# Tethered drone that perches on bridges and drills

**Who needs it**
- An integrator fixes sensors and cable supports to one road authority's concrete bridges. Each row of anchors now needs a lorry platform and a closed lane.
- They want a drone that flies up on a power tether, settles on the concrete and drills.

**The job**
- Work on undersides and on vertical faces such as piers.
- Drill 10 mm holes at least 45 mm deep, with 150 N on the bit.
- Drill patterns of up to 120 × 180 mm from one perch.
- Catch the dust over traffic.
- Carry a 2.3 kg tool. The first is a rotary hammer unit with a 43 mm neck and SDS-plus bits. The integrator will fit others.

**Safety**
- Once perched, it stays up with the rotors stopped, and with any one grip on the concrete lost.
- If ground power fails in the air, it has at least 90 s to land.

**Limits**
- Take-off mass at most 15 kg, without tether.
- Ready to fly to an underside: at most 1.25 m long, 1.2 m wide and 1.2 m high, to pass between girders.
- The site's supply gives 48 V DC at the drone, 2.9 kW at most.
- The tether is fixed: 9.5 mm across, up to 20 m hanging, 27 N.
- Outdoor use in concrete dust and dew, not in rain.
- Tools, and any power source it carries, change on site with hand tools.

**Business**
- 20 drones a year.
- Build cost aim: €18,000 without ground supply.
- We are a short-run machine and printing shop. We can't cut or lay up carbon fibre, and there is no money for moulds.

## Design

## What the drone has to carry

I plan for 13.3 kg, or 131 N: about 108 N of body and 23 N of the frame that grips the concrete. The tether adds 27 N, so hover needs 158 N. Drilling adds 150 N on the bit and about 20 N on a dust hood. For landing I take twice the weight, 261 N, on the end of one skid. For a tether snatch I take 100 N.

## Decisions

**1. Grip the concrete; don't just push.** Holding the drill up by thrust alone needs 158 + 170 = 328 N. Four rotors give 4 × 69 = 276 N. So the drone hangs from four suction pads, and the rotors add only 120 N while it drills.

**2. Two pumps, each on a diagonal pair of pads.** Inside its foam seal a pad has about 198 cm². At a modest 20 kPa of vacuum that is 397 N a pad, or 794 N a pair. With the rotors dead the pull is 328 N, and about 430 N with the tool in the worst corner, as the drone then tips about the pair's diagonal. On an underside, one pair covers that. One shared circuit would lose everything through one torn hose. The 10 mm foam follows rough concrete, and 7 mm rubber stops limit its squeeze.

**3. Two side beams with an open middle.** The tool tower is 110 × 84 mm and travels 150 × 210 mm, so it sweeps 260 × 294 mm. A central body would stand in its way. A tool outside the rotors would load the pads with a large moment. The beams leave 500 mm between them. Each has a 30 × 30 × 1.2 mm aluminium spar, and the tool table's two cross tubes tie them together.

**4. 19-inch propellers.** Ideal hover power is about 1.48 kW. At 60% overall efficiency, my assumption, that is 2.5 kW. At 15 inches it becomes 2.5 × 19/15 = 3.2 kW, over the supply's limit. At 22 inches (559 mm) neighbours would overlap, as the rotors stand 550 mm apart across the body.

**5. The whole body is the drill feed.** The pad frame stands on two 20 × 3 mm posts, which slide 380 mm through carriages on the beams. Drawing the posts in lifts body and drill towards the concrete. A fixed frame with a separate drill slide would be simpler to drive, but the frame must also pass the rotors when it tilts. The blade tips sweep 566 mm from the tilt axis. Fully out, the frame's corner blocks pass at about 650 mm; at mid-stroke they would pass at about 475 mm and be hit. One axis does both jobs.

**6. Tilt by rotor thrust, hold by pins.** For a pier, the frame is set level on the ground. The pads grip the wall, then the rotors swing the body until the drill faces it. Two rotors at 305 mm give 2 × 69 × 0.305 = 42 N·m, so a tilt motor would be dead weight and cost. A 6 mm stainless pin on each side locks 0° or 90°. On a wall, drilling 75 mm off the axis gives 170 × 0.075 = 12.8 N·m, and the tether at the skid block adds 27 × 0.3 = 8.1 N·m. At 23 mm radius one pin alone sees 910 N, or 33 MPa in shear.

**7. Racks on dry slides.** Each driven tube has a rack and runs in slotted acetal liners, without grease to hold dust. Ball guides would need seals. The feed pinion has 20 teeth: 2.1 N·m / 10 mm = 210 N. The table's 26-tooth pinion would give only 162 N here. A steady pin in the feed pinion's bore takes the tooth load off the servo shaft.

**8. A deck for other tools.** Four M4 screws, a spigot and an off-centre key locate the tool one way round. The drill is clamped by its neck. A sprung hood meets the concrete first; its foam ring and cup catch the dust.

## Axes: need against supply

| Axis | Need | Available |
|---|---|---|
| Rotor | 39 N in hover; about 54 N at worst with frame tilted | 69 N |
| Feed, near post | 190 N | 210 N rated, 340 N peak |
| Table, lengthwise, on a wall | about 40 N: weight and friction | 63 N rated |
| Table, across | about 11 N of friction | 63 N rated |
| Lock pin | friction of an unloaded pin | 102 N rated, 325 N peak |

The feed load is 150 + 20 + 108 + 27 − 120 = 185 N. With the tool in the worst corner the near post takes 135 N, and liner friction adds about 55 N. That is roughly 0.3 MPa on each liner.

On a wall, fully out, the near post carries about 54 N of body at 559 mm from its gusset and 24 N of tether at 860 mm: 51 N·m, or 85 MPa. It carries that, but it sags about 14 mm. Drawn in to where the hood touches, the sag is about 2 mm.

Fully out, a 100 N tether snatch puts 89 N on this post instead of 24 N: 107 N·m. With a 1.5 mm wall that would be 284 MPa, while 6061-T6 yields at about 240 MPa. So both posts have a 3 mm wall, which brings this down to 179 MPa and adds about 0.3 kg. Their end plugs are 13.7 mm across, for the 14 mm bore that is left.

## Making 20 a year

- **Housings, pods, frames, saddles:** PA12, printed in powder. There are 29 shapes. Even at €3,000 a mould, moulding would add €4,350 to each drone of the first year. Walls are mostly 1.6 to 2 mm, and closed shapes need openings for powder.
- **Tubes and spars:** sawn 6061 aluminium. Carbon would be stiffer for its mass, but we can't cut it. Sliding tubes are hard anodised.
- **Skins, plates, pads:** laser-cut aluminium; only the beam skins are bent.
- **Carriages, hubs, drill yoke:** milled or turned 6061, where bores must line up.
- **Pins and pinions:** turned stainless; the pinions are hobbed.
- **Racks and liners:** racks cut in 7075 bar and hard anodised; liners turned from acetal and slotted.
- **Seals and buffers:** laser-cut foam and rubber.
- **Power, converter and pad boards:** etched FR4.
- **Bought:** motors, propellers, servos, speed controllers, pumps, valves, batteries, lidar, cameras, computer, drill, bushes and plugs.

## Cables and hoses

- The tether enters by a gland on the near skid block. A cord takes its weight, and a tie behind the leg keeps it from the rotor.
- Each pad circuit has its own power pair, through the near hinge loop and a folding side link.
- The long hoses are tied to the top bars. Glands and clips hold the table's three loops.

## Assembly

1. Bond plugs and racks to the tubes.
2. Build each beam on its spar: leg mount, hinge hub, frames, electronics, pods, inner skin, leg.
3. Build the table; join it and the keel to both beams.
4. Lay the cables inside the beams, then fit the outer skins and the skids. Push each lock drive in through the inner skin, then fit the sensor box under the keel.
5. Build each post with its carriage, bar and pads. Hang the near one on its hinge.
6. Push both cross ties into its corners, one with the pump tray already on it. Then hang the far post and add the side link.
7. Fit the tool, then lay and tie the other cables. Test without propellers, then take the arming plug out and fit propellers and batteries; the plug goes back in last.

For service, two screws free each battery hatch, and two free each lock drive.

## Check against the brief

- **Undersides and vertical faces:** the hinge covers 0 to 90°; grip and swing on a wall are to be tested.
- **Hole 10 × 45 mm:** met. The bit stands out 53 mm with the foam ring unsqueezed.
- **150 N on the bit:** not shown yet. 190 N against 210 N rated leaves under 10% on the near post, with friction assumed at 0.2. It relies on 120 N from the rotors, and the liners' friction is to be tested; if it takes more than 210 − 135 = 75 N, the feed needs a stronger servo.
- **Pattern 120 × 180 mm:** met, 150 × 210 mm.
- **2.3 kg tool, exchangeable:** met for the mounting, with four screws. The drill's power lead, its bus lead and three cable clips must come off too; that change is to be tested on site. The power lead has no plug in the model yet and needs one.
- **Dust:** to be tested.
- **Rotors stopped, one grip lost:** 794 N against about 430 N by calculation; to be tested on rough concrete. On a wall, fully out, body and tether give 108 × 0.67 + 27 × 0.97 = 99 N·m, or about 200 N on the pair's upper pad, which holds 397 N. Drilling, a snatch and friction must be added to that sum before release.
- **90 s to land:** two 6S packs in series give 3 Ah / 60 A = 180 s, or 144 s from 80% of the charge; to be tested.
- **Mass 15 kg:** 13.3 kg planned; to be weighed.
- **Size:** met, 1,093 × 1,033 × 1,023 mm with the feed out, of 1,250 × 1,200 × 1,200 mm.
- **48 V, 2.9 kW:** to be tested. Hover may come close to the limit, and the batteries cover peaks. If steady hover exceeds it, mass must come off.
- **Dust and dew outdoors:** to be tested. The pad boards hang uncovered, and all boards still need a protective coating.
- **Battery change:** met, with hand tools: two M4 screws and one plug for each pack.
- **€18,000:** not costed; the parts list must be priced first. Printing, plain tube, dry liners and the missing tilt motor serve it.

Weak spots that stay open: the feed has no brake, so without power the body sinks slowly onto the posts' feet. A lock pin must be unloaded by rotors or hands before it is drawn. A quadcopter can't fly on after losing a rotor, and 13.3 kg then falls. So I make it a rule of every flight that the ground below is closed to people and traffic whenever the drone isn't held by both pad circuits, and that any lane the tether hangs into stays closed throughout. That costs short road stops, and longer ones where the tether can't be kept off the road. I have yet to ask the integrator whether these stops and the sinking are allowed; if not, the drone needs spare rotors and a feed brake, and can work only where the tether hangs clear of traffic.

design.py (build123d, millimetres) builds the pieces and their assembly, and ends with product, the parts list, where each made piece names the folder of its shop programs. Its other words: bodies: what moves as one, the first standing still; joins: how the copies of a body hold; joints: a tree, each at 0 in the pose drawn; stops: copies that meet at the end of a range; loops: pins that close a linkage; couples: gears, screws, belts and cables; springs: their two ends; cables: drawn only; order: each copy with the way it comes from, and how far; show: about six seconds of the product at work; along: threaded on before the wire is fixed; yearly: how many are made in a year; spec: the ratings, loads, sizes and flows of such a product; drives: what moves each axis; tools: tool points with their payload; balances: it walks, flies, swims or balances; tolerances: datums, sizes and fits that matter, by piece. Part 1 of 5:

FILE: design.py
"""Tethered perching work drone: a quadcopter that holds on under a bridge by four suction pads and feeds a drill into the concrete."""

import math

from build123d import *


# Heights are measured from the tilt axis, which hangs this high above the last of the tether that is drawn.
TILT_HEIGHT = 695
SIDES = (-1, 1)
GLUE_GAP, LEAD_IN = 0.4, 0.5  # on the diameter of a bonded socket, and the chamfer at its mouth
PRINT_PLAY = 0.3  # on the diameter of a printed socket that comes apart
WALL, SKIN = 2, 1.6  # walls of printed covers and of printed frames
PILOT, SMALL_PILOT = 2.3, 1.7  # holes for tapping screws of 2.9 and 2.2
INSERT_D, INSERT_L = 5, 8

# Side beams
BEAM_Y, BEAM_HALF = 275, 25  # depth
BEAM_TOP, BEAM_BOTTOM, CREASE_Z, CREASE_ANGLE = 55, -95, -58, 12
PANEL_L, PANEL_T, PANEL_BEND_R = 500, 0.6, 1
PANEL_HOLE, PANEL_PITCH, UPPER_ROW_Z, LOWER_ROW_Z, LOWER_ROW_START = 3.2, 71.5, 41, -88, -240
UPPER_ROW = [k * PANEL_PITCH for k in (-3, -2, -1, 1, 2, 3)]
LOWER_ROW = [LOWER_ROW_START + k * PANEL_PITCH for k in (0, 1, 2, 4, 5, 6)]
SPAR, SPAR_WALL, SPAR_L = 30, 1.2, 566
FRAME_SEAT, SOFT_BOND = 12, 0.7  # a frame is bonded hard at the middle and on elastic glue at its end, as nylon grows more with heat
ESC_X, ESC_HOLES, ESC_EAR = 212, 60, 2.5
DRIVER_HOLE, CAP_LAP = 8, 5  # plugged holes over the speed controllers' screws, and the lap under the caps' seam
LOUVRE_W, LOUVRE_Z, LOUVRE_SILL, LOUVRE_REACH = 40, (18, 35), 24, 7  # hooded air outlets in the inner side
ARMING_X, ARMING_H, LANYARD_X = -15, 42, -33
ARMING_THREAD, SWITCH_X, SWITCH_THREAD = 8, -56, 6  # an M8 sensor socket, and the batteries' switch
BOARD_X, BOARD_Y, BOARD_Z = -153, 12, -50
POWER_BOARD, POWER_HOLES, BOARD_T, BOARD_R, BOARD_HOLE = (200, 56), (192, 48), 1.6, 2, 3.2
POWER_MIDDLE, POWER_POSTS = 8, [(-8, -2), (-8, -24)]  # the middle of the power board's outline, and two more screws for its heavy parts
POWER_SCREWS = [(POWER_MIDDLE + a * POWER_HOLES[0] / 2, b * POWER_HOLES[1] / 2) for a in SIDES for b in SIDES] + POWER_POSTS
HEAVY_PADS, LIGHT_PADS = (14, 4.4), (7.2, 3)  # pitch and hole of a pair of solder pads, for 6 and for 2.5 mm2
TETHER_PADS, TOOL_PADS, ROTOR_PADS, BATTERY_PADS = (77, -4), (62, 23), [(16 * k - 19, 23) for k in range(4)], [(22, -21), (62, -21)]  # on the power board
ARMING_SOCKET, FLIGHT_SOCKET, LINK_SOCKET, SWITCH_SOCKET, PUMP_SOCKETS = (-56, -10.5), (-34, -23), (-52, -23), (95, 14.5), [(-70, 24.3), (-87, -13.5)]  # on the power board
CONVERTER_BOARD, CONVERTER_HOLES, CONVERTER_X = (94, 56), (86, 48), -200
CONVERTER_INLET, COMPUTER_SOCKET, SERVO_SOCKETS = (42, 0), (-29.5, -16), [(-42, 12 * k) for k in (-1, 0, 1)]  # on the converter board
COMPUTER, COMPUTER_HOLES, COMPUTER_AT = (85, 56), [(x, y) for x in (-39, 19) for y in (-24.5, 24.5)], -107  # card-sized board with holes at 58 x 49
BATTERY, BATTERY_X, BATTERY_PAD_T, BAY_PLAY = (138, 42, 41), 150, 5, (0.8, 0.5)
PACK_PLUG, PACK_PLUG_AT, PACK_POLES = (16, 8, 26), (70.3, 17.5, -47), 7.2  # a mated XT60 pair behind the hatch
HATCH_X, HATCH_Z, HATCH_T, HATCH_R, HATCH_PLAY, HATCH_HOLES = (50, 237), (-62, -15.5), 2.4, 3, 0.4, [(56, -47.5), (225.5, -27.5)]
TABLE_LEAD, TETHER_ENTRY, ENTRY_D = (-110, 32), (-56, -3), 14  # where the table's cable leaves a beam and the tether enters
GLAND_THREAD, GLAND_FLATS, GLAND_H, GLAND_NUT, GLAND_PLAY = 16, 19, 25, (24, 8), 0.3  # M16 glands, for cables of 5 to 10
GLAND_BORE, GLAND_SEAL = 10.4, 8  # the body's bore, and the length of the seal that closes on the cable
FLEX_D, DRILL_LEAD_D, DRILL_CORE_D, CLIP_W, CLIP_FOOT = 5, 8.5, 3.6, 10, 2  # the table's moving leads, the drill's of 2 x 2.5 mm2, and their clips

# Corner pods, motors and propellers
POD_END, POD_TOP, POD_BOTTOM, POD_FLOOR, POD_FACET = 333, 58, -112, 3, (13, 9)
POD_SOLE = (268, 328)
LID_H, LID_BEVEL, EYE_X = 10, 8, 289
BLISTER = ((293, 316, -62), (302, 313, 1))  # from, to and height of its root and of its top
ODOMETRY, ODOMETRY_Z, ODOMETRY_HOLES, ODOMETRY_PROUD = (13, 25, 108), -16, 50, 5
CAMERA, CAMERA_L, CAMERA_SCREW, NOSE_Z, NOSE_L = 19, 20, 5, -55, 17
ROTOR_X, MOTOR_D, MOTOR_H, MOTOR_NECK, MOTOR_PCD = 305, 72, 24, 6, 25
MOTOR_PLATE, MOTOR_SPACER, MOTOR_LEAD_X = (27, 27, 2), (6, 3.2), 279
PROP_D, PROP_PITCH, PROP_HUB, PROP_HOLES = 483, 203, (57, 22, 12), 12
BLADE = [(26, 13, 5), (45, 24, 4.5), (75, 40, 4), (110, 42, 3.6), (150, 36, 3), (195, 26, 2.2), (228, 16, 1.6), (PROP_D / 2, 6, 1)]  # radius, chord, thickness
PROP_ANGLES = (-29, 0, 20, 32)

# Legs, skids and the sensor pod
MOUNT_HALF, MOUNT_FACE, MOUNT_TOP, MOUNT_BOTTOM = 36, 26.5, -50, -150
STRUT_D, STRUT_WALL = 22, 1  # legs, skids and top bars
LEG_TOP, LEG_BOTTOM, SKID_Z, SKID_L = -103, -319, -333, 334
SKID_BLOCK, BLOCK_T, SKID_SCREW_X, SKID_KEYHOLE, DOWEL_Z, CROSS_DOWEL = [(40, 7), (40, 18), (22, 54)], 28, 20, 8, 20, (7, 16)
GLAND_Y, LUG_T, LUG_HALF, LUG_RIB, CORD_AT = 29, 4, 21, (3, 24), (-14.5, 18.5)
GLAND_Z = SKID_BLOCK[-1][1] - LUG_T  # the gland ends 42 above the ground, and the tether turns in 28
MOUNT_CHEEK, CABLE_WAY, LOOP_EXIT = 6, (-10, -83), (-31, -22, -88)
KEEL_D, KEEL_WALL, KEEL_Z, KEEL_L = 22, 1, -87, 546
KEEL_SEAT, KEEL_HOLE = 19.5, 4.1  # from the keel's axis to the head of a screw whose tip locates it
RADIO_BOX, RADIO_TOP, RADIO_H, RADIO_SCREWS, LIDAR_HOLES = 64, -122, 32, 54, (36, 48)
ANTENNA_Z, ANTENNA_L, ANTENNA_LEAN = -140, 73, 41
TETHER_D, CORE_D, RING_Z, PLUG_Z, PLUG_L, GRIP, GRIP_NECK = 9.5, 4, -579, -681, 70, (17, 8), (15, 3)  # two cores of 6 mm2 in a braid, with the sense cores in their gaps
GRIP_L = TILT_HEIGHT + PLUG_Z
STRAP_W, STRAP_T, STRAP_HEAD = 3.6, 1.1, (4.5, 6)  # cable ties, which keep tether and hoses out of the rotors
TETHER_TIE_Z, TETHER_TIE_ANGLE, HOSE_TIE_X = -180, 120, 190  # behind the near leg, and on the inner side of each top bar

# Servo, pinion and rack. The feed has a larger servo and a smaller pinion than the table, and a taller rack
SERVO, SERVO_AXIS, SERVO_HOLES = (46.5, 28.5, 34), 11.25, [(x, y) for x in (-8, 32) for y in (-11, 11)]
FEED_SERVO, FEED_SERVO_AXIS, FEED_SERVO_HOLES = (58.5, 33.5, 44), 13.75, [(x, y) for x in (-10.5, 41.5) for y in (-13.5, 13.5)]
HORN_D, HORN_T, HORN_PCD, HORN_PILOT, HORN_SEAT = 20.5, 2, 16, 8, 8.05
SPLINE, SPLINE_Z = (25, 5.9, 5.4), (1, 4.3)  # the servo's shaft without its horn: teeth, tip and root
MODULE, TEETH, FEED_TEETH, PRESSURE_ANGLE, BACKLASH, FACE = 1, 26, 20, 20, 0.1, 5
GUIDE_D, GUIDE_WALL, FLAT_X, RACK_H, FEED_RACK_H, RACK_RUN_ON = 20, 1.5, 9.6, 4, 8, 10
PITCH_R, FEED_PITCH_R = MODULE * TEETH / 2, MODULE * FEED_TEETH / 2
TOOTH_PITCH = math.pi * MODULE
PINION_X = FLAT_X + RACK_H - MODULE + PITCH_R
FEED_PINION_X, FEED_PINION_Z = FLAT_X + FEED_RACK_H - MODULE + FEED_PITCH_R, -5 * TOOTH_PITCH
SERVO_SEAT, WING_T, WING_END, WING_HALF, PINION_ROOM = 9, 3, 62, 15, 33
FEED_SEAT, FEED_WING_END, FEED_WING_HALF, FEED_SERVO_SIDE, KEY_WAY = 11, 46, 31, 9.5, 6
PINION_L, FEED_PINION_L = SERVO_SEAT - HORN_T + FACE / 2, FEED_SEAT - SPLINE_Z[0] + FACE / 2
FEED_HUB_D, FEED_WEB, SHAFT_WASHER = 14, 3.5, (7, 3.2, 0.5)
LINER_D, LINER_BORE, LINER_L, RACK_WAY = 24, 20.15, 20, 6.5
LINER_PLAY, LINER_FLOAT = 0.25, 0.5  # a driven tube's liners lie in reamed seats; the idle tube's float toward it
PLUG_D, TUBE_PLUG_L, PLUG_FLANGE, END_FLOOR, EDGE = 16.7, 15, (19.6, 1.5), 4, 0.4
POST_WALL, POST_PLUG_D = 3, 13.7  # on a wall, a snatch at the tether bends the posts far more than the table's tubes
COLLAR_D, COLLAR_L, BUFFER_D, BUFFER_T = 30, 10, 28, 3
STEADY_T, STEADY_SCREWS, STEADY_THREAD, STEADY_PIN, STEADY_SEAT = 5, [(11, -18), (11, 18)], 5.8, (8, 22), 7.97  # on the feed only

# Tilt hinge and its lock
POST_Y, TILT_RANGE = 330, 90
AXLE_D, BUSH_D, BUSH_L, BUSH_FLANGE, END_PLAY = 14, 16, 12, 22, 0.2
AXLE_PILOT, AXLE_FLOOR, AXLE_HEAD = 2, 12, 3
CARRIAGE_X, CARRIAGE_FRONT, CARRIAGE_BACK, CARRIAGE_L = (-15, 14), -15.5, 22, 90
CARRIAGE_RELIEF, CARRIAGE_WAIST = (11, 32), 15
PLATE_T, PLATE_SCREWS, HOUSING_SCREW_Y = 3, (18, 76), 17
DOWEL, DOWEL_PRESS, DOWEL_SLIP, DOWEL_DEPTH, PLATE_DOWELS = (3, 10), 2.97, 3.02, 7.5, (20, 15)
PLATE_Y = BEAM_Y - POST_Y + CARRIAGE_BACK + PLATE_T  # the lock plate's back, from the middle of the beam
HUB_FACE, HUB_END, HUB_D, HUB_SCREW_X, HUB_LOBE = PLATE_Y + 1 + END_PLAY, 17, 22, 21, 5.5
AXLE_L = HUB_END + 1 + END_PLAY - PLATE_Y + PLATE_T + AXLE_PILOT
LOCK_R, LOCK_D, STOP_D, STOP_HOLE = 23, 6, 5, 4.97
CRANK_R, CRANK_SWING, CRANK_D, CRANK_T, LOCK_SERVO_Z = 8, 40, 21, 6, -38.5
CRADLE_HALF, CRADLE_Z, CRADLE_SCREWS, CRADLE_PILOT, SADDLE_PLAY = 29.5, (-73, 16), [(-24.5, -22), (24.5, -22)], 0.2, 0.4
LOCK_STROKE = 2 * CRANK_R * math.sin(math.radians(CRANK_SWING / 2))
LOCK_TIP, PIN_L, LOCK_SHOULDER, SPOOL_D, GROOVE_W, SPOOL_RIM = -34, 48, 9, 13, 3.1, 2.5

# Post housings, posts and their feet
HOUSING_SIDE = [(-30, 48), (-30, -48), (39, -48), (67, -34), (67, 24), (44, 48)]
HOUSING_PLAN = [(-30, CARRIAGE_BACK), (-30, -22), (-7, -61), (37, -61), (67, -49), (67, CARRIAGE_BACK)]
HOUSING_HALF, LOOP_AT, LOOP_OUT, LOOP_D = 48, (-22, -35.5, -3), (-0.83, -0.56, 0), 9
BROW = [(5, -61, 48), (37, -61, 32), (67, -49, 24)]  # the facet that leads to the link's shoulder
FEED_OUT, FEED_IN, FEED_STOP = 145, 235, (4, 26)  # it lands with the feed out: from 60 in, the posts' feet stand below the skids
FOOT, FOOT_CORNER, FOOT_BEVEL, FOOT_SOCKET = (74, 40, 90), 12, 8, 60
FOOT_TOP = -HOUSING_HALF - FEED_OUT - BUFFER_T

# Pad frame
BAR_Z, FRAME_X, TIE_SPAN, TIE_D, TIE_WALL = 495, 44, 524, 16, 1
CORNER, CORNER_L, BAR_END, PAD_BOLT = 28, 32, 9.5, 16
GUSSET_HALF, GUSSET_H, GUSSET_TIP, GUSSET_T, GUSSET_CORE, GUSSET_HOLE = 81, 81, 13, 1, 23, 3.4
GUSSET_BOLTS = [(-30, -17), (30, -17), (-16, -32), (16, -32), (0, -45)]  # the last goes through the post
GUSSET_WEB = 3  # the floor between the core's pockets, which braces its slanted walls
POST_TOP, POST_BOTTOM = BAR_Z - CORNER / 2, FOOT_TOP - FOOT_SOCKET
PAD_D, PAD_L, PAD_T, SEAL_W, SEAL_T, PORT = 196, 180, 2.5, 16, 10, (35, 28)
RUBBER_T, MOUNT_SQUEEZE, REST_X = 8, 1.5, (46, 84)
PAD_STOP, PAD_STOP_PCD, SPACER_D, BIG_WASHER = (25, 7), 104, 8, (15, 5.3, 1.2)
PAD_Z = CORNER / 2 + RUBBER_T - MOUNT_SQUEEZE
TRAY_Y, TRAY_W, TRAY_Z, TRAY_T = (-274, 62), 50, 8.5, 2.5
PAD_BOARD, PAD_HOLES, PAD_BOARD_Y, PAD_BOARD_DROP, TRAY_X = (66, 38), (59, 31), (-239, -171), 4, 30
PUMP_Y, VALVE_Y, UNIT_HOLES = (-118, -22), (-56, 40), 14
BUS_SOCKET, LOAD_SOCKETS, PRESSURE_SENSOR = (-28, 0), [(12 * k - 7, -14) for k in range(3)], (19, 11)  # on a pad board
HOSE_D, BARB, BARB_Y, STRIP_Y = 4, (19, -21), 4.5, (70, 300)

# Side link
SHOULDER, WRIST_DROP, WRIST_X = (68, 46), 38, 304
LINK_D, LINK_WALL, LOWER_TUBE_L, UPPER_TUBE_L = 12, 1, 286, 248
KNUCKLE_D, KNUCKLE_W, TONGUE_W, KNUCKLE_OFFSET, KNUCKLE_L, KNUCKLE_SEAT, KNUCKLE_PIN = 36, 20, 13, 9, 40, 22, 6
PIN_PRESS, PIN_RUN, FORK_GAP, KNUCKLE_WAY = 5.9, 6.25, 13.8, 7  # seats of a link's pin, and room for tongue and cables
LINK_Y = POST_Y + CORNER / 2 + KNUCKLE_W / 2
WRIST_SCREWS = [(8, 11), (17, -11)]

# Tool table
TABLE_X, TABLE_Y = 150, 210
CROSS_X, GANTRY_Y, GANTRY_Z, GANTRY_END = 165, 60, 27, 8
SADDLE_L, DECK_L, DECK_Z, SLEEVE_D, SLEEVE_BOSS = 150, 120, 51, 30, 20
CROSS_L = 2 * (BEAM_Y + SPAR / 2 - SPAR_WALL)
TOOL_X = -TABLE_X / 2
TOOL_SCREWS, TOOL_KEY = (90, 102), (8, 8, 51)  # the key's diameter, height and place: a tool seats one way round only
SADDLE_CLIP = (21, -30)

# Tool
TOWER, TOWER_FLANGE, TOWER_SLIT = (110, 84), (58, 4), ((23, 27), (254, 295))
JUNCTION_X, JUNCTION_Z, CONTROLLER, CONTROLLER_Z, REAR_SCREW_Z = -89, (80, 107), (17, 56, 120), 175, 141
HOOD_X, HOOD_W, HOOD_Z, HOOD_T, HOOD_STROKE, DUST_RING = (-78, 96), 104, (325, 362), 3, 56, (44, 24, 5)
TOWER_TOP, APRON = HOOD_Z[1] - HOOD_T - HOOD_STROKE, (76, 14)
WIPER, CUP_HOLE = (24, 9.6, 3), 12
DRILL, DRILL_Z, NECK_D, NECK_TOP, CHUCK_TOP, BIT_D, BIT_L, SHANK_L = 68, (2, 180), 43, 206, 254, 10, 160, 56  # 43 mm Euro neck and SDS-plus shank
SHELF_Z, YOKE_T, YOKE_SCREWS, YOKE_LUG, YOKE_SLIT, PINCH_Y = 190, 10, (62, 30), (12, 38), 3, 33
ROD_X, ROD_D, ROD_THREAD, ROD_BUSH, ROD_SOCKET, SPRING_SEAT = 44, 8, 9, (10, 20, 15), 12, 345
SPRING_D, SPRING_WIRE, SPRING_COILS, SPRING_FREE = 11, 0.8, 36, 200
SPRING_Z = SHELF_Z + YOKE_T + 1
ROD_Z = SPRING_Z - ROD_BUSH[1]
TOOL_CAMERA, LENS, LASER_AT, LASER_SLOT, RANGER_X, RANGER_HOLES = (68, 356), (14, 6), (66, 28, 288), (25, 78, 5), (-68, 87), 13
CHUCK_WINDOW, HIGH_CLIP, LOW_CLIP = 70, (40, 220), (22, 85)

ADD, CUT, KEEP = Mode.ADD, Mode.SUBTRACT, Mode.INTERSECT
PLANES = {"X": Plane.YZ, "Y": Plane.XZ, "Z": Plane.XY}


# Features: each acts on the part that is being built.

def both(half):
    return (-half, half)


def grid(x, y):
    """The four corners of a centred pattern."""
    return [(a * x / 2, b * y / 2) for a in SIDES for b in SIDES]


def on_circle(d, count=4, start=45):
    return [(d / 2 * math.cos(a), d / 2 * math.sin(a)) for a in (math.radians(start + k * 360 / count) for k in range(count))]


def across(axis, at):
    """The sketch plane square to an axis: (y, z) for X, (x, z) for Y, (x, y) for Z."""
    return PLANES[axis].offset(-at if axis == "Y" else at)


def outline(points, plane=Plane.XY):
    """A closed sketch through corners (u, v), or (u, v, radius)."""
    with BuildSketch(plane) as sketch:
        Polygon(*[p[:2] for p in points], align=None)
        for u, v, radius in (p for p in points if len(p) > 2):
            fillet(sketch.vertices().sort_by_distance((u, v, 0))[0], radius)
    return sketch.sketch


def prism(axis, span, points, mode=ADD):
    extrude(outline(points, across(axis, span[0])), amount=span[1] - span[0], dir=[float(axis == name) for name in "XYZ"], mode=mode)


def rectangle(us, vs, radius=None):
    return [(u, v, radius) if radius else (u, v) for u, v in ((us[0], vs[0]), (us[1], vs[0]), (us[1], vs[1]), (us[0], vs[1]))]


def block(xs, ys, zs, mode=ADD):
    with Locations(tuple(sum(span) / 2 for span in (xs, ys, zs))):
        Box(*(abs(span[1] - span[0]) for span in (xs, ys, zs)), mode=mode)


def boss(axis, d, span, *places, mode=ADD):
    """Cylinders along an axis, at places on the plane across it."""
    with Locations(*[across(axis, sum(span) / 2).location * Pos(*place) for place in places or [(0, 0)]]):
        Cylinder(d / 2, abs(span[1] - span[0]), mode=mode)


def bore(axis, d, span, *places):
    boss(axis, d, span, *places, mode=CUT)


def socket(axis, d, span, *places):
    """Bores with a lead-in at the first end of their span."""
    bore(axis, d, span, *places)
    mouth = across(axis, span[0])
    for place in places or [(0, 0)]:
        spin([(0, -LEAD_IN), (d / 2, -LEAD_IN), (d / 2 + LEAD_IN, 0), (d / 2, LEAD_IN), (0, LEAD_IN)], Plane(mouth.from_local_coords(place), mouth.x_dir, mouth.z_dir), CUT)


def spin(profile, plane=Plane.XY, mode=ADD):
    """Revolves corners (radius, height) about the plane's normal."""
    revolve(outline(profile, Plane(plane.origin, plane.x_dir, -plane.y_dir)), Axis(plane.origin, plane.z_dir), mode=mode)


def facets(axis, levels, mode=ADD):
    """A ruled loft through (height, corners)."""
    loft([outline(points, across(axis, at)) for at, points in levels], ruled=True, mode=mode)


def tapped(d, pitch, depth, at, out):
    """A blind thread with the tap drill's run-out under it."""
    core, floor = (d - pitch) / 2, depth + 2 * pitch
    spin([(0, 0), (d / 2, 0), (d / 2, -depth), (core, -depth), (core, -floor), (0, -floor - core * math.tan(math.radians(31)))], Plane(at, z_dir=out), CUT)


def reamed(d, depth, at, out):
    """A blind seat with the drill's run-out under it."""
    core, floor = round(d - 0.2, 1) / 2, depth + 1
    spin([(0, 0), (d / 2, 0), (d / 2, -depth), (core, -depth), (core, -floor), (0, -floor - core * math.tan(math.radians(31)))], Plane(at, z_dir=out), CUT)


def inset(points, by):
    """A convex outline, anticlockwise, moved in."""
    moved = []
    for before, here, after in zip(points[-1:] + points[:-1], points, points[1:] + points[:1]):
        a, b = (Vector(*here) - Vector(*before)).normalized(), (Vector(*after) - Vector(*here)).normalized()
        shift = Vector(-a.Y - b.Y, a.X + b.X) * (by / (1 + a.dot(b)))
        moved.append((here[0] + shift.X, here[1] + shift.Y))
    return moved


def octagon(half_u, half_v, corner):
    u, v = half_u, half_v
    return [(u, corner - v), (u, v - corner), (u - corner, v), (corner - u, v), (-u, v - corner), (-u, corner - v), (corner - u, -v), (u - corner, -v)]


def tube(d, wall, span):
    boss("Z", d, span)
    bore("Z", d - 2 * wall, span)


# Side beams. Their pieces are drawn about the middle of the near beam, with the outside toward -y.

def beam_half(z, depth=0):
    """Half the beam's thickness at a height, so deep under its skin."""
    angle = math.radians(CREASE_ANGLE)
    return min(BEAM_HALF - depth, BEAM_HALF - depth / math.cos(angle) + (z - CREASE_Z) * math.tan(angle))


def crease(depth):
    return CREASE_Z + depth * math.tan(math.radians(CREASE_ANGLE / 2))


def beam_section(depth, bottom, top):
    side = [(beam_half(z, depth), z) for z in (bottom, crease(depth), top)]
    return side + [(-y, z) for y, z in side[::-1]]


def panel_seats():
    """Where the screws of an outer panel bear, with z pointing out."""
    return [*[Pos(x, -BEAM_HALF, UPPER_ROW_Z) * Rot(90, 0, 0) for x in UPPER_ROW],
            *[Pos(x, -beam_half(LOWER_ROW_Z), LOWER_ROW_Z) * Rot(90 + CREASE_ANGLE, 0, 0) for x in LOWER_ROW]]


def make_spar():
    with BuildPart() as spar:
        block(both(SPAR_L / 2), both(SPAR / 2), both(SPAR / 2))
        block(both(SPAR_L / 2), both(SPAR / 2 - SPAR_WALL), both(SPAR / 2 - SPAR_WALL), CUT)
        for d, axis, side, places in SPAR_HOLES:
            bore(axis, d, (0, side * SPAR), *places)
    return spar.part


# Diameter, direction, wall and places: hub, hub screws and their key holes, cross tubes and their screws, speed controllers
SPAR_HOLES = [(HUB_D + 0.1, "Y", -1, [(0, 0)]), (HUB_D + 0.1, "Y", 1, [(0, 0)]),
              (4.5, "Y", -1, [(x, 0) for x in both(HUB_SCREW_X)]), (9, "Y", 1, [(x, 0) for x in both(HUB_SCREW_X)]),
              (5.5, "Y", -1, [(x, 0) for x in both(CROSS_X)]), (GUIDE_D + 0.2, "Y", 1, [(x, 0) for x in both(CROSS_X)]),
              (PILOT, "Z", 1, [(x + dx, 0) for x in both(ESC_X) for dx in both(ESC_HOLES / 2)])]


def panel():
    """A skin with its crease and screw holes."""
    hem, angle = beam_half(BEAM_BOTTOM), math.radians(CREASE_ANGLE)
    prism("X", both(PANEL_L / 2), [(-BEAM_HALF, BEAM_TOP), (-BEAM_HALF, CREASE_Z, PANEL_BEND_R + PANEL_T), (-hem, BEAM_BOTTOM),
                                   (PANEL_T * math.cos(angle) - hem, BEAM_BOTTOM + PANEL_T * math.sin(angle)),
                                   (PANEL_T - BEAM_HALF, crease(PANEL_T), PANEL_BEND_R), (PANEL_T - BEAM_HALF, BEAM_TOP)])
    with Locations(*panel_seats()):
        Cylinder(PANEL_HOLE / 2, 4 * PANEL_T, mode=CUT)


HUB_NOTCH, MOUNT_NOTCH, MOUNT_NOTCH_TOP = LOCK_R + HUB_LOBE + 1, MOUNT_HALF + 0.4, MOUNT_TOP + 1
KEEL_NOTCH, KEEL_NOTCH_TOP = KEEL_D / 2 + 3, KEEL_Z + KEEL_D / 2 + 4
INNER_PANEL_HOLES = [(GUIDE_D + 1.5, (x, 0)) for x in both(CROSS_X)] + [(GLAND_THREAD + GLAND_PLAY, (-TABLE_LEAD[0], TABLE_LEAD[1]))]


def hatch_outline(side, play=0):
    return rectangle(sorted((side * (HATCH_X[0] - play), side * (HATCH_X[1] + play))), (HATCH_Z[0] - play, HATCH_Z[1] + play), HATCH_R + play)


def cradle_outline(play=0):
    return rectangle(both(CRADLE_HALF + play), (CRADLE_Z[0] - play, CRADLE_Z[1] + play), HATCH_R + play)


# For the battery's hatch, the lock's cradle and both louvres
INNER_PANEL_WINDOWS = [hatch_outline(-1, HATCH_PLAY), cradle_outline(HATCH_PLAY),
                       *[rectangle([x + dx for dx in both(LOUVRE_W / 2 + HATCH_PLAY)], (LOUVRE_Z[0] - HATCH_PLAY, LOUVRE_Z[1] + HATCH_PLAY), 0.5) for x in both(ESC_X)]]


def make_outer_panel():
    with BuildPart() as skin:
        panel()
        block(both(MOUNT_NOTCH), both(SPAR), (BEAM_BOTTOM - 1, MOUNT_NOTCH_TOP), CUT)
        block(both(HUB_NOTCH), both(SPAR), (BEAM_BOTTOM, 0), CUT)
        bore("Y", 2 * HUB_NOTCH, both(SPAR))
    return skin.part


def make_inner_panel():
    with BuildPart() as skin:
        panel()
        block(both(KEEL_NOTCH), both(SPAR), (BEAM_BOTTOM - 1, KEEL_NOTCH_TOP), CUT)
        for d, place in INNER_PANEL_HOLES:
            bore("Y", d, both(SPAR), place)
        for window in INNER_PANEL_WINDOWS:
            prism("Y", both(SPAR), window, CUT)
    return skin.part


def louvre(x):
    """A hood that opens downward, over a sill. It stands out through the inner panel, bedded in sealant"""
    (bottom, top), face, front = LOUVRE_Z, BEAM_HALF - PANEL_T, BEAM_HALF + LOUVRE_REACH
    rear, lintel = face - SKIN, top - 3
    block([x + dx for dx in both(LOUVRE_W / 2 + WALL)], (rear, face), (bottom - 1, BEAM_TOP - SKIN))
    prism("X", [x + dx for dx in both(LOUVRE_W / 2)], [(face, bottom), (front, bottom), (front, LOUVRE_SILL), (face, top)])
    prism("X", [x + dx for dx in both(LOUVRE_W / 2 - SKIN)],
          [(face, bottom), (front - SKIN, bottom), (front - SKIN, LOUVRE_SILL - 0.5), (face, lintel), (rear, lintel), (rear, LOUVRE_SILL), (face, LOUVRE_SILL)], CUT)


def beam_frame(side):
    """The skeleton of one half of a beam: cap, sole, two bulkheads on the spar, and bosses for the skins"""
    near, far = MOUNT_HALF, PANEL_L / 2
    along = lambda a, b: sorted((side * a, side * b))
    prism("X", along(near, far), beam_section(PANEL_T, BEAM_BOTTOM, BEAM_TOP))
    prism("X", along(near + SKIN, far - SKIN), beam_section(PANEL_T + SKIN, BEAM_BOTTOM + SKIN, BEAM_TOP - SKIN), CUT)
    block(along(0.2, near), both(BEAM_HALF - PANEL_T), (BEAM_TOP - SKIN, BEAM_TOP))
    for edge in SIDES:
        block(along(0.2, near), [edge * (BEAM_HALF - PANEL_T - d) for d in (0, SKIN)], (UPPER_ROW_Z + 5, BEAM_TOP))
    prism("Y", (-SPAR, 0), rectangle(along(near + 7, far - 3), (LOWER_ROW_Z + 6, UPPER_ROW_Z + 5), 4), CUT)
    prism("Y", (0, SPAR), rectangle(along(near + 14, far - 14), (-SPAR / 2 + 2, UPPER_ROW_Z + 5), 6), CUT)
    louvre(side * ESC_X)
    collar, bed = both(SPAR / 2 + SKIN), SPAR / 2 + SOFT_BOND
    block(along(near, near + FRAME_SEAT), collar, collar)
    block(along(far - FRAME_SEAT, far), both(bed + SKIN), (-bed - SKIN, SPAR / 2 - 4))
    block(along(near, far), both((SPAR + GLUE_GAP) / 2), both((SPAR + GLUE_GAP) / 2), CUT)
    block(along(near + FRAME_SEAT, far), both(bed), both(bed), CUT)
    for ends, lower in (((near, near + SKIN), (-91, -19)), ((far - SKIN, far), (-80, -30))):
        prism("X", along(*ends), rectangle(both(15), lower, 2), CUT)
        prism("X", along(*ends), rectangle(both(15), (SPAR / 2 + 4, UPPER_ROW_Z + 5), 4), CUT)
    seats = [seat for turn in (0, 180) for seat in (Rot(0, 0, turn) * s for s in panel_seats()) if side * seat.position.X > 0]
    with Locations(*[seat * Pos(0, 0, -PANEL_T - 4) for seat in seats]):
        Cylinder(3.6, 8)
    for seat in seats:
        if seat.position.Z > 0:
            block((seat.position.X - 3, seat.position.X + 3), [math.copysign(BEAM_HALF - PANEL_T - d, seat.position.Y) for d in (0, 8)], (UPPER_ROW_Z, BEAM_TOP - 1))
    with Locations(*seats):
        Cylinder(PILOT / 2, 20, mode=CUT)
    bore("Z", DRIVER_HOLE, (BEAM_TOP - SKIN, BEAM_TOP), *[(side * ESC_X + x, 0) for x in both(ESC_HOLES / 2)])
    for x in range(100, 201, 50):  # air comes in, and dew runs out
        prism("Z", (BEAM_BOTTOM, BEAM_BOTTOM + SKIN), rectangle(along(x - 12, x + 12), both(3), 2), CUT)


def board_frame(boards, windows):
    """The half of a beam that carries boards (middle, holes, pilot), on bosses between lightening windows."""
    beam_frame(-1)
    for middle, holes, pilot in boards:
        places = [(middle + x, BOARD_Z + z) for x, z in holes]
        for x, z in places:
            boss("Y", 7, (BOARD_Y, beam_half(z - 3.5, PANEL_T + 0.1)), (x, z))
        bore("Y", pilot, (BOARD_Y, SPAR), *places)
    for middle, ends in windows:
        prism("Y", (0, SPAR), rectangle([middle + x for x in ends], (LOWER_ROW_Z + 10, -SPAR / 2 - 8), 8), CUT)


def make_board_frame():
    with BuildPart() as frame:
        board_frame([(BOARD_X, POWER_SCREWS, PILOT)], [(BOARD_X, (-79, -16)), (BOARD_X, (0, 95))])
        bore("Z", ENTRY_D, (BEAM_BOTTOM, BEAM_BOTTOM + SKIN), TETHER_ENTRY)
        for d, x in ((ARMING_THREAD, ARMING_X), (SWITCH_THREAD, SWITCH_X)):
            bore("Z", d + PRINT_PLAY, (BEAM_TOP - SKIN, BEAM_TOP), (x, 0))
        prism("X", [LANYARD_X + x for x in both(1.5)], [(-3, BEAM_TOP), (3, BEAM_TOP), (3, BEAM_TOP + 4.5, 2), (-3, BEAM_TOP + 4.5, 2)])  # the eye for the arming plug's lanyard
        bore("X", 2, [LANYARD_X + x for x in both(1.5)], (0, BEAM_TOP + 1.5))
    return frame.part


def make_computer_frame():
    with BuildPart() as frame:
        board_frame([(COMPUTER_AT, COMPUTER_HOLES, SMALL_PILOT), (CONVERTER_X, grid(*CONVERTER_HOLES), PILOT)], [(COMPUTER_AT, (-31, 11)), (CONVERTER_X, both(34))])
    return frame.part


BATTERY_Z, BAY_BACK, HATCH_SEAT = -SPAR / 2 - WALL - BATTERY[2] / 2, PANEL_T + SKIN - BEAM_HALF, BEAM_HALF - HATCH_T


def make_battery_frame():
    """Its bay opens toward the middle of the robot, with a pocket for the pack's plug and room for a finger at each end"""
    (left, right), (floor, ceiling) = ([middle + x for x in both(size / 2 + play)] for middle, size, play in zip((BATTERY_X, BATTERY_Z), BATTERY[::2], BAY_PLAY))
    plug_x, plug_y, plug_z = ([middle + x for x in both((size + 2 * PRINT_PLAY) / 2)] for middle, size in zip(PACK_PLUG_AT, PACK_PLUG))
    top, lap, window = -(SPAR + GLUE_GAP) / 2, BEAM_TOP - SKIN, (HATCH_X[0] - HATCH_PLAY, HATCH_X[1] + HATCH_PLAY)
    with BuildPart() as frame:
        beam_frame(1)
        prism("Y", both(BEAM_HALF - PANEL_T - SKIN - GLUE_GAP),  # glue on this lap seals the caps' seam
              [(-CAP_LAP, lap - SKIN), (CAP_LAP, lap - SKIN), (CAP_LAP, lap), (1 - CAP_LAP, lap), (-CAP_LAP, lap - LEAD_IN)])
        block(window, (0, SPAR), (HATCH_Z[0] - HATCH_PLAY, 0), CUT)
        prism("X", (left, right), beam_section(PANEL_T, floor - SKIN, top))
        for wall in ((left - SKIN, left), (right, right + SKIN)):
            prism("X", wall, beam_section(PANEL_T, BEAM_BOTTOM, top))
            prism("X", wall, rectangle(both(13), (BEAM_BOTTOM + SKIN, floor - 8), 3), CUT)
        block((left - SKIN, right), (-14, SPAR), (BATTERY_Z, top), CUT)  # the pack's leads
        boss("Y", 10, (HATCH_SEAT - INSERT_L - 4, HATCH_SEAT), *HATCH_HOLES)
        block((window[0] - 6, HATCH_HOLES[0][0]), (HATCH_SEAT - 6, HATCH_SEAT + 1), [HATCH_HOLES[0][1] + z for z in both(7)])
        block((plug_x[0] - 4, left), (plug_y[0] - 4, HATCH_SEAT), (HATCH_Z[0], plug_z[1] + SKIN))
        block(window, (HATCH_SEAT, SPAR), (HATCH_Z[0] - HATCH_PLAY, 0), CUT)
        block((left, right), (BAY_BACK, SPAR), (floor, ceiling), CUT)
        block(plug_x, (plug_y[0], SPAR), plug_z, CUT)
        block((plug_x[0] + WALL, plug_x[1] - WALL), (plug_y[0] + SKIN, SPAR), (HATCH_Z[0], top), CUT)
        block((right, right + SKIN), (plug_y[0], SPAR), (floor, BATTERY_Z), CUT)
        bore("Y", INSERT_D, (HATCH_SEAT - INSERT_L - 2, HATCH_SEAT), *HATCH_HOLES)
        prism("Z", (floor - SKIN, floor), rectangle((left + 15, right - 15), both(12), 6), CUT)
        for side in SIDES:
            prism("Y", (-SPAR, 0), rectangle(sorted(BATTERY_X + side * x for x in (35, 62)), [BATTERY_Z + z for z in both(12)], 6), CUT)
    return frame.part


def make_battery_hatch():
    # Lies flush in the inner panel, and presses the pack onto its foam
    bottom = HATCH_Z[0]
    with BuildPart() as hatch:
        prism("Y", (HATCH_SEAT, BEAM_HALF), hatch_outline(1))
        prism("X", (0, PANEL_L), [(beam_half(bottom), bottom), (BEAM_HALF, bottom), (BEAM_HALF, CREASE_Z)], CUT)
        bore("Y", 4.5, (HATCH_SEAT, BEAM_HALF), *HATCH_HOLES)
    return hatch.part


def make_battery_pad():
    with BuildPart() as pad:
        prism("Z", (0, BATTERY_PAD_T), rectangle(both(30), both(10), 4))
    return pad.part


def circuit_board(size, holes, wires=(), middle=0):
    with BuildPart() as board:
        prism("Z", (0, BOARD_T), rectangle([middle + x for x in both(size[0] / 2)], both(size[1] / 2), BOARD_R))
        bore("Z", BOARD_HOLE, (0, BOARD_T), *holes)
        for d, places in wires:
            bore("Z", d, (0, BOARD_T), *places)
    return board.part


def poles(pitch, *pairs):
    """Both pads of pairs that lie along x."""
    return [(x + dx, y) for x, y in pairs for dx in both(pitch / 2)]


TETHER_POLES = [(TETHER_PADS[0], TETHER_PADS[1] + y) for y in both(HEAVY_PADS[0] / 2)]


def make_power_board():
    heavy = TETHER_POLES + poles(HEAVY_PADS[0], *BATTERY_PADS)
    return circuit_board(POWER_BOARD, POWER_SCREWS, [(HEAVY_PADS[1], heavy), (LIGHT_PADS[1], poles(LIGHT_PADS[0], TOOL_PADS, *ROTOR_PADS))], POWER_MIDDLE)


def make_converter_board():
    return circuit_board(CONVERTER_BOARD, grid(*CONVERTER_HOLES))


def make_pad_board():
    return circuit_board(PAD_BOARD, grid(*PAD_HOLES))


def pod_plan(z, xs=(PANEL_L / 2, POD_END)):
    half = beam_half(max(z, BEAM_BOTTOM))
    return [(xs[0], -half), (xs[1] - POD_FACET[0], -half), (xs[1], POD_FACET[1] - half), (xs[1], half - POD_FACET[1]), (xs[1] - POD_FACET[0], half), (xs[0], half)]


def pod():
    """The faceted end of a beam: it sits on the spar and carries a motor under its sole."""
    start, rib, floor = PANEL_L / 2, SPAR_L / 2, POD_BOTTOM + POD_FLOOR
    levels = [(z, pod_plan(z)) for z in (BEAM_BOTTOM, CREASE_Z, POD_TOP)]
    facets("Z", [(POD_BOTTOM, pod_plan(POD_BOTTOM, POD_SOLE)), *levels])
    facets("Z", [(floor, inset(pod_plan(floor, POD_SOLE), WALL)), *[(z, inset(plan, WALL)) for z, plan in levels]], CUT)
    block((start + 1, rib), both(SPAR / 2 + WALL), both(SPAR / 2 + WALL))
    block((rib, rib + WALL), both(BEAM_HALF - 1), (-SPAR, POD_TOP - 4))
    block((start, rib), both((SPAR + GLUE_GAP) / 2), both((SPAR + GLUE_GAP) / 2), CUT)
    boss("Z", 10, (POD_TOP - 16, POD_TOP), (EYE_X, 0))
    bore("Z", INSERT_D, (POD_TOP - INSERT_L - 2, POD_TOP), (EYE_X, 0))
    for window in ((-80, -30), (SPAR / 2 + 4, UPPER_ROW_Z + 5)):  # cable ways
        prism("X", (start, start + WALL + 0.1), rectangle(both(14), window, 4), CUT)
    prism("X", (rib, rib + WALL), rectangle(both(14), (SPAR / 2 + 4, UPPER_ROW_Z - 3), 4), CUT)
    bore("Z", MOTOR_SPACER[0] + PRINT_PLAY, (POD_BOTTOM, floor), *[(ROTOR_X + x, y) for x, y in on_circle(MOTOR_PCD)])
    bore("Z", 10, (POD_BOTTOM, floor), (ROTOR_X, 0), (MOTOR_LEAD_X, 0))


def make_corner_pod():
    with BuildPart() as shell:
        pod()
    return shell.part


ODOMETRY_SEAT = POD_END + ODOMETRY_PROUD - ODOMETRY[0]


def make_sensor_pod():
    (root_from, root_to, root_z), (top_from, top_to, top_z) = BLISTER
    half, heights = ODOMETRY[1] / 2 + 0.2, [ODOMETRY_Z + z for z in both(ODOMETRY[2] / 2 + 0.2)]
    screws = [(0, ODOMETRY_Z + z) for z in both(ODOMETRY_HOLES / 2)]
    with BuildPart() as shell:
        pod()
        facets("Z", [(root_z, rectangle((root_from, root_to), (BEAM_HALF - 1.9, BEAM_HALF - 0.7))), (top_z, rectangle((top_from, top_to), (BEAM_HALF - 1.9, BEAM_HALF + 10)))])
        block((ODOMETRY_SEAT - WALL, POD_END - 0.5), both(half + SKIN), (heights[0] - SKIN, heights[1] + SKIN))
        block((ODOMETRY_SEAT, POD_END), both(half), heights, CUT)
        bore("X", 3.4, (ODOMETRY_SEAT - WALL, ODOMETRY_SEAT), *screws)
        bore("X", 7, (SPAR_L / 2, SPAR_L / 2 + WALL), screws[1])  # the key's way to the upper screw
        bore("X", 10, (ODOMETRY_SEAT - WALL, ODOMETRY_SEAT), (0, ODOMETRY_Z - 42))
    return shell.part


def make_camera_pod():
    half, front = CAMERA / 2 + 0.15, POD_END + NOSE_L
    with BuildPart() as shell:
        pod()
        prism("Y", both(half + 2.5), [(POD_END - 5, NOSE_Z - 26), (POD_END, NOSE_Z - 26), (front, NOSE_Z - 13), (front, NOSE_Z + 13), (POD_END, NOSE_Z + 22), (POD_END - 5, NOSE_Z + 22)])
        block((front - CAMERA_L, front), both(half), (NOSE_Z - half, NOSE_Z + half), CUT)
        bore("X", 8, (POD_END - 5, front), (0, NOSE_Z))
        bore("Y", 2.4, both(CAMERA), (front - CAMERA_SCREW, NOSE_Z))
    return shell.part


def make_pod_lid():
    rim, top = pod_plan(POD_TOP), POD_TOP + LID_H
    crown = [(PANEL_L / 2 if k in (0, 5) else x, y) for k, (x, y) in enumerate(inset(rim, LID_BEVEL))]
    with BuildPart() as lid:
        facets("Z", [(POD_TOP, rim), (top, crown)])
        prism("Z", (POD_TOP - 3, POD_TOP), inset(rim, WALL + 0.25))
        facets("Z", [(POD_TOP - 3, inset(rim, 2 * WALL)), (POD_TOP + 1, inset(rim, 2 * WALL)), (top - SKIN, inset(crown, 1.8))], CUT)
        boss("Z", 10, (POD_TOP, top), (EYE_X, 0))
        bore("Z", 4.5, (POD_TOP, top), (EYE_X, 0))
    return lid.part


def make_motor_plate():
    # Bonded on the pod's sole. The motor's screws draw it onto four spacers, so that they squeeze no nylon
    length, width, thickness = MOTOR_PLATE
    with BuildPart() as plate:
        prism("Z", (0, thickness), rectangle(both(length / 2), both(width / 2), 4))
        bore("Z", 3.4, (0, thickness), *on_circle(MOTOR_PCD))
        bore("Z", 10, (0, thickness))
    return plate.part


def mount_plan(z):
    corner, back = 0.5 + 9.5 * (z - MOUNT_TOP) / (BEAM_BOTTOM - MOUNT_TOP), beam_half(z, PANEL_T)
    half, front = MOUNT_HALF, -MOUNT_FACE
    return [(half, corner + front), (half, back - 2), (half - 2, back), (2 - half, back), (-half, back - 2), (-half, corner + front), (corner - half, front), (half - corner, front)]


def leg_mount(hand):
    """The yellow wedge in the middle of a beam: sockets for leg and keel, and a bay for the lock's cradle, open toward the middle of the robot. The far one slips off the keel, to free the table."""
    levels = [(z, mount_plan(z)) for z in (BEAM_BOTTOM, crease(PANEL_T), MOUNT_TOP)]
    tip, spar, keel_end = octagon(14.5, 14.5, 6), (SPAR + GLUE_GAP) / 2, BEAM_Y - KEEL_L / 2
    bay, cheek = MOUNT_HALF - MOUNT_CHEEK, BEAM_HALF - PANEL_T - 2
    waist = inset(mount_plan(BEAM_BOTTOM), WALL)
    with BuildPart() as mount:
        facets("Z", [(MOUNT_BOTTOM, tip), *levels])
        facets("Z", [(MOUNT_BOTTOM + 4, inset(tip, SKIN)), (BEAM_BOTTOM, waist), (MOUNT_TOP, [(x * bay / (MOUNT_HALF - WALL), y) for x, y in waist])], CUT)
        boss("Z", STRUT_D + 2 * WALL, (MOUNT_BOTTOM + 1, LEG_TOP + WALL))
        block(both(MOUNT_HALF - 3), both(1), (LEG_TOP - 6, LEG_TOP + WALL))
        block(both(1), (-MOUNT_FACE + 3, 14.5), (LEG_TOP - 6, LEG_TOP + WALL))
        socket("Z", STRUT_D + GLUE_GAP, (MOUNT_BOTTOM, LEG_TOP))
        bore("Z", STRUT_D - 6, (LEG_TOP, LEG_TOP + WALL))
        block(both(bay), (0, SPAR), (CRADLE_Z[0] - HATCH_PLAY, MOUNT_TOP), CUT)
        for side, (x, z) in zip(SIDES, CRADLE_SCREWS):  # cheeks round the spar, with pads that centre the mount on the hub while its glue sets
            block((side * bay, side * MOUNT_HALF), both(cheek), (MOUNT_TOP - 1, spar + 4))
            block((side * (HUB_SCREW_X + HUB_LOBE + 0.2), side * bay), (-cheek, -spar), both(4))
            prism("Y", (HATCH_SEAT - INSERT_L - 4, HATCH_SEAT), rectangle(sorted((x - side * 5, side * (bay + 3))), (z - 5, z + 5), 2))
        bore("Y", INSERT_D, (HATCH_SEAT - INSERT_L - 2, HATCH_SEAT), *CRADLE_SCREWS)
        prism("X", both(MOUNT_HALF), rectangle(both(13), (-66, -32), 4), CUT)
        boss("Y", KEEL_D + 2 * WALL + GLUE_GAP, (keel_end - WALL, BEAM_HALF + 6), (0, KEEL_Z))
        block(both(5), (keel_end - WALL, STRUT_D / 2), (LEG_TOP, KEEL_Z))
        boss("Z", 10, (KEEL_Z - KEEL_SEAT, KEEL_Z), (0, BEAM_HALF))
        socket("Y", KEEL_D + (GLUE_GAP if hand > 0 else PRINT_PLAY), (BEAM_HALF + 6, keel_end), (0, KEEL_Z))
        bore("Z", INSERT_D, (KEEL_Z - KEEL_SEAT, KEEL_Z), (0, BEAM_HALF))
        bore("Y", KEEL_D - 3, (-WALL, keel_end), (0, KEEL_Z))
        block(both(MOUNT_HALF), both(spar), both(spar), CUT)
        bore("X", 18, both(MOUNT_HALF), CABLE_WAY)
        spin(rectangle((0, LOOP_D / 2 + 0.5), both(8)), Plane((hand * LOOP_EXIT[0], *LOOP_EXIT[1:]), z_dir=(hand * LOOP_OUT[0], *LOOP_OUT[1:])), CUT)
    return mount.part


def make_near_leg_mount():
    return leg_mount(1)


def make_far_leg_mount():
    return leg_mount(-1)


def make_leg():
    with BuildPart() as leg:
        tube(STRUT_D, STRUT_WALL, (LEG_BOTTOM, LEG_TOP))
    return leg.part


def make_skid():
    with BuildPart() as skid:
        tube(STRUT_D, STRUT_WALL, both(SKID_L / 2))
        bore("Y", 4.5, both(STRUT_D), *[(0, z) for z in both(SKID_SCREW_X)])
        bore("Y", SKID_KEYHOLE, (-STRUT_D, 0), *[(0, z) for z in both(SKID_SCREW_X)])
    return skid.part


def skid_block():
    """The saddle at the foot of a leg, about the skid's axis. Two screws draw the skid into it, against cross dowels."""
    screws, top = both(SKID_SCREW_X), SKID_BLOCK[-1][1]
    corners = [*SKID_BLOCK, *[(-x, z) for x, z in SKID_BLOCK[::-1]]]
    bevelled = inset(corners, 1)
    facets("Y", [(-BLOCK_T / 2, bevelled), (1 - BLOCK_T / 2, corners), (BLOCK_T / 2 - 1, corners), (BLOCK_T / 2, bevelled)])
    bore("X", STRUT_D, both(SKID_L / 2))
    socket("Z", STRUT_D + GLUE_GAP, (top, LEG_BOTTOM - SKID_Z))
    bore("Y", CROSS_DOWEL[0] + 0.3, both(BLOCK_T), *[(x, DOWEL_Z) for x in screws])
    bore("Z", 4.5, (0, DOWEL_Z + CROSS_DOWEL[0] + 1), *[(x, 0) for x in screws])


def make_skid_block():
    with BuildPart() as saddle:
        skid_block()
    return saddle.part

def make_tether_block():
    """The near saddle, with a ribbed lug at its top for the tether's gland and its relief cord"""
    back, front, lug = BLOCK_T / 2 - 1, GLAND_Y + 14, (GLAND_Z, GLAND_Z + LUG_T)
    with BuildPart() as saddle:
        skid_block()
        prism("Z", lug, [(LUG_HALF, back), (LUG_HALF, front, 10), (-LUG_HALF, front, 10), (-LUG_HALF, back)])
        for side in SIDES:
            prism("X", sorted((side * LUG_HALF, side * (LUG_HALF - LUG_RIB[0]))), [(back, GLAND_Z - LUG_RIB[1]), (front - 10, GLAND_Z), (back, GLAND_Z)])
        bore("Z", GLAND_THREAD + GLAND_PLAY, lug, (0, GLAND_Y))
        bore("Z", 3.5, lug, CORD_AT)
    return saddle.part


# Diameter, wall and place: the cables' port, and the screws of the hanger and of both leg mounts
KEEL_HOLES = [(14, -1, 0), (KEEL_HOLE, 1, 0), *[(KEEL_HOLE, -1, z) for z in both(BEAM_Y - BEAM_HALF)]]


def make_keel():
    with BuildPart() as keel:
        tube(KEEL_D, KEEL_WALL, both(KEEL_L / 2))
        for d, side, z in KEEL_HOLES:
            bore("Y", d, (0, side * KEEL_D), (0, z))
    return keel.part


def make_sensor_hanger():
    with BuildPart() as hanger:
        prism("Z", (RADIO_TOP, RADIO_TOP + 3), rectangle(both(RADIO_BOX / 2 + 1), both(RADIO_BOX / 2 + 1), 4))
        prism("Z", (RADIO_TOP, KEEL_Z), rectangle(both(9.5), both(22), 4))
        boss("Y", KEEL_D + 5, both(24), (0, KEEL_Z))
        boss("Z", 10, (KEEL_Z, KEEL_Z + KEEL_SEAT))
        bore("Z", INSERT_D, (KEEL_Z, KEEL_Z + KEEL_SEAT))
        prism("Z", (RADIO_TOP, KEEL_Z), rectangle(both(7.5), both(20), 3), CUT)
        socket("Y", KEEL_D + GLUE_GAP, both(24), (0, KEEL_Z))
        bore("Z", PANEL_HOLE, (RADIO_TOP, RADIO_TOP + 3), *grid(RADIO_SCREWS, RADIO_SCREWS))
    return hanger.part


RADIO_FLOOR = RADIO_TOP - RADIO_H + 3


def make_radio_box():
    half, bottom = RADIO_BOX / 2, RADIO_TOP - RADIO_H
    with BuildPart() as box:
        prism("Z", (bottom, RADIO_TOP), rectangle(both(half), both(half), 4))
        prism("Z", (RADIO_FLOOR, RADIO_TOP), rectangle(both(half - WALL), both(half - WALL), 2), CUT)
        boss("Z", 7.5, (RADIO_TOP - 10, RADIO_TOP), *grid(RADIO_SCREWS, RADIO_SCREWS))
        bore("Z", PILOT, (RADIO_TOP - 10, RADIO_TOP), *grid(RADIO_SCREWS, RADIO_SCREWS))
        bore("Z", 3.4, (bottom, RADIO_FLOOR), *grid(*LIDAR_HOLES))
        bore("X", 6.4, (half - WALL, half), (0, ANTENNA_Z))
        bore("X", 7, (half - WALL, half), (-20, ANTENNA_Z + 2))  # the lidar's cable
    return box.part


# Tilt hinge and lock

HUB_LOBES = [(HUB_SCREW_X, 0), (0, LOCK_R), (-HUB_SCREW_X, 0), (0, -LOCK_R)]


def hub_outline():
    """Four lobes, for two screws, the stop and the lock pin, joined by tangents."""
    return [(x, y, HUB_LOBE) for x, y in inset(HUB_LOBES, -HUB_LOBE)]


HUB_FLANGE, HUB_L = -HUB_FACE - SPAR / 2, HUB_END - HUB_FACE


def make_hinge_hub():
    """Stands on its outer face; z runs into the beam"""
    with BuildPart() as hub:
        prism("Z", (0, HUB_FLANGE), hub_outline())
        spin([(0, 0), (HUB_D / 2, 0), (HUB_D / 2, HUB_L - LEAD_IN), (HUB_D / 2 - LEAD_IN, HUB_L), (0, HUB_L)])
        for end in (0, HUB_L):
            socket("Z", BUSH_D, (end, HUB_L / 2))
        bore("Z", 4, (0, HUB_FLANGE), HUB_LOBES[0], HUB_LOBES[2])
        bore("Z", LOCK_D, (0, HUB_FLANGE), HUB_LOBES[1])
        bore("Z", STOP_HOLE, (0, HUB_FLANGE), HUB_LOBES[3])
    return hub.part


AXLE_R, AXLE_HOLE, AXLE_BORE = AXLE_D / 2 - 0.02, 5.5, 9.5
AXLE_PROFILE = [(AXLE_R - 0.5, 0), (AXLE_R, 0.5), (AXLE_R, AXLE_L), (BUSH_FLANGE / 2 - 1, AXLE_L), (BUSH_FLANGE / 2 - 1, AXLE_L + AXLE_HEAD - 0.5), (BUSH_FLANGE / 2 - 1.5, AXLE_L + AXLE_HEAD)]


def make_hinge_axle():
    with BuildPart() as axle:
        spin([(AXLE_HOLE / 2, 0), *AXLE_PROFILE, (AXLE_BORE / 2, AXLE_L + AXLE_HEAD), (AXLE_BORE / 2, AXLE_FLOOR), (AXLE_HOLE / 2, AXLE_FLOOR)])
    return axle.part


LOCK_HOLES, LOCK_PLAY = [(0, -LOCK_R), (-LOCK_R, 0)], 0.1


def stop_slot():
    """The arc in which the stop dowel runs from upright to level."""
    play = 0.15
    spare = math.degrees(play / LOCK_R)
    with BuildSketch() as slot:
        with BuildLine(mode=Mode.PRIVATE) as path:
            CenterArc((0, 0), LOCK_R, 90 - TILT_RANGE + spare, TILT_RANGE - 2 * spare)
        SlotArc(path.edge(), STOP_D + 2 * play)
    return slot.sketch


def make_lock_plate():
    with BuildPart() as plate:
        prism("Z", (0, PLATE_T), [(*corner, 1.5) for corner in HOUSING_SIDE])
        bore("Z", AXLE_D + 0.3, (0, PLATE_T))
        bore("Z", LOCK_D + LOCK_PLAY, (0, PLATE_T), *LOCK_HOLES)
        bore("Z", DOWEL_SLIP, (0, PLATE_T), *grid(*PLATE_DOWELS))  # one diagonal for the near carriage's dowels, the other for the far one's
        bore("Z", 4.5, (0, PLATE_T), *grid(*PLATE_SCREWS))
        extrude(stop_slot(), amount=PLATE_T, dir=(0, 0, 1), mode=CUT)
    return plate.part


PIN_R, PIN_SHOULDER = LOCK_D / 2 - 0.02, -SPAR / 2 - LOCK_TIP
PIN_GROOVE = -LOCK_STROKE / 2 - LOCK_TIP - GROOVE_W / 2
SPOOL_END = PIN_GROOVE + GROOVE_W + SPOOL_RIM
PIN_PROFILE = [(PIN_R - 0.8, 0), (PIN_R, 1), (PIN_R, PIN_SHOULDER), (LOCK_SHOULDER / 2, PIN_SHOULDER), (LOCK_SHOULDER / 2, PIN_GROOVE - SPOOL_RIM - 2),
               (SPOOL_D / 2, PIN_GROOVE - SPOOL_RIM), (SPOOL_D / 2, SPOOL_END)]
GROOVE_D, CRANK_SINK = 4.5, 4.5


def make_lock_pin():
    with BuildPart() as pin:
        spin([(0, 0), *PIN_PROFILE, (LOCK_SHOULDER / 2, SPOOL_END), (LOCK_SHOULDER / 2, PIN_L), (0, PIN_L)])
        spin(rectangle((GROOVE_D / 2, SPOOL_D), (PIN_GROOVE, PIN_GROOVE + GROOVE_W)), mode=CUT)
    return pin.part


def make_lock_crank():
    with BuildPart() as crank:
        boss("Z", CRANK_D, (0, CRANK_T))
        bore("Z", HORN_SEAT, (0, CRANK_T))
        with Locations(*[(x, y, CRANK_T) for x, y in on_circle(HORN_PCD)]):
            CounterSinkHole(1.2, CRANK_SINK / 2, CRANK_T, 90)
        bore("Z", DOWEL_PRESS, (0, CRANK_T), (-CRANK_R, 0))
    return crank.part


HORN_ROOM, WING_HOLE = HORN_D + 1.5, 2.9


def make_lock_cradle():
    """Servo, crank and lock pin come out on it through the inner panel. Its ring sits on the hub, in which the pin runs; its saddles only carry the pin there"""
    (bottom, top), shelf, half = CRADLE_Z, (LOCK_SERVO_Z, LOCK_SERVO_Z + WING_T), SERVO[1] / 2
    left = -CRANK_R - SERVO_AXIS - 0.5 - SKIN
    with BuildPart() as cradle:
        prism("X", both(CRADLE_HALF), beam_section(0, bottom, top)[:3] + beam_section(HATCH_T, bottom, top)[2::-1])
        prism("Y", (0, SPAR), cradle_outline(), KEEP)
        boss("Y", HUB_D + CRADLE_PILOT + 2 * WALL, (SPAR / 2 + PRINT_PLAY, HATCH_SEAT))
        socket("Y", HUB_D + CRADLE_PILOT, (SPAR / 2 + PRINT_PLAY, BEAM_HALF))
        bore("Y", 4.8, (HATCH_SEAT, BEAM_HALF), *CRADLE_SCREWS)
        block((left, CRADLE_HALF), (-half, HATCH_SEAT), shelf)
        for x in (left, CRADLE_HALF - SKIN):
            prism("X", (x, x + SKIN), [(-half, shelf[0]), (-half, shelf[0] - WALL), (HATCH_SEAT, CREASE_Z + 2), (HATCH_SEAT, shelf[0])])
        for side in SIDES:
            block(both(LOCK_SHOULDER / 2 + SADDLE_PLAY + WALL), (side * (HORN_ROOM / 2 + 0.3), side * half), (shelf[1], -LOCK_R))
        bore("Y", LOCK_SHOULDER + 2 * SADDLE_PLAY, both(half), (0, -LOCK_R))
        bore("Z", HORN_ROOM, shelf, (-CRANK_R, 0))
        bore("Z", WING_HOLE, shelf, *[(x - CRANK_R, y) for x, y in SERVO_HOLES])
    return cradle.part
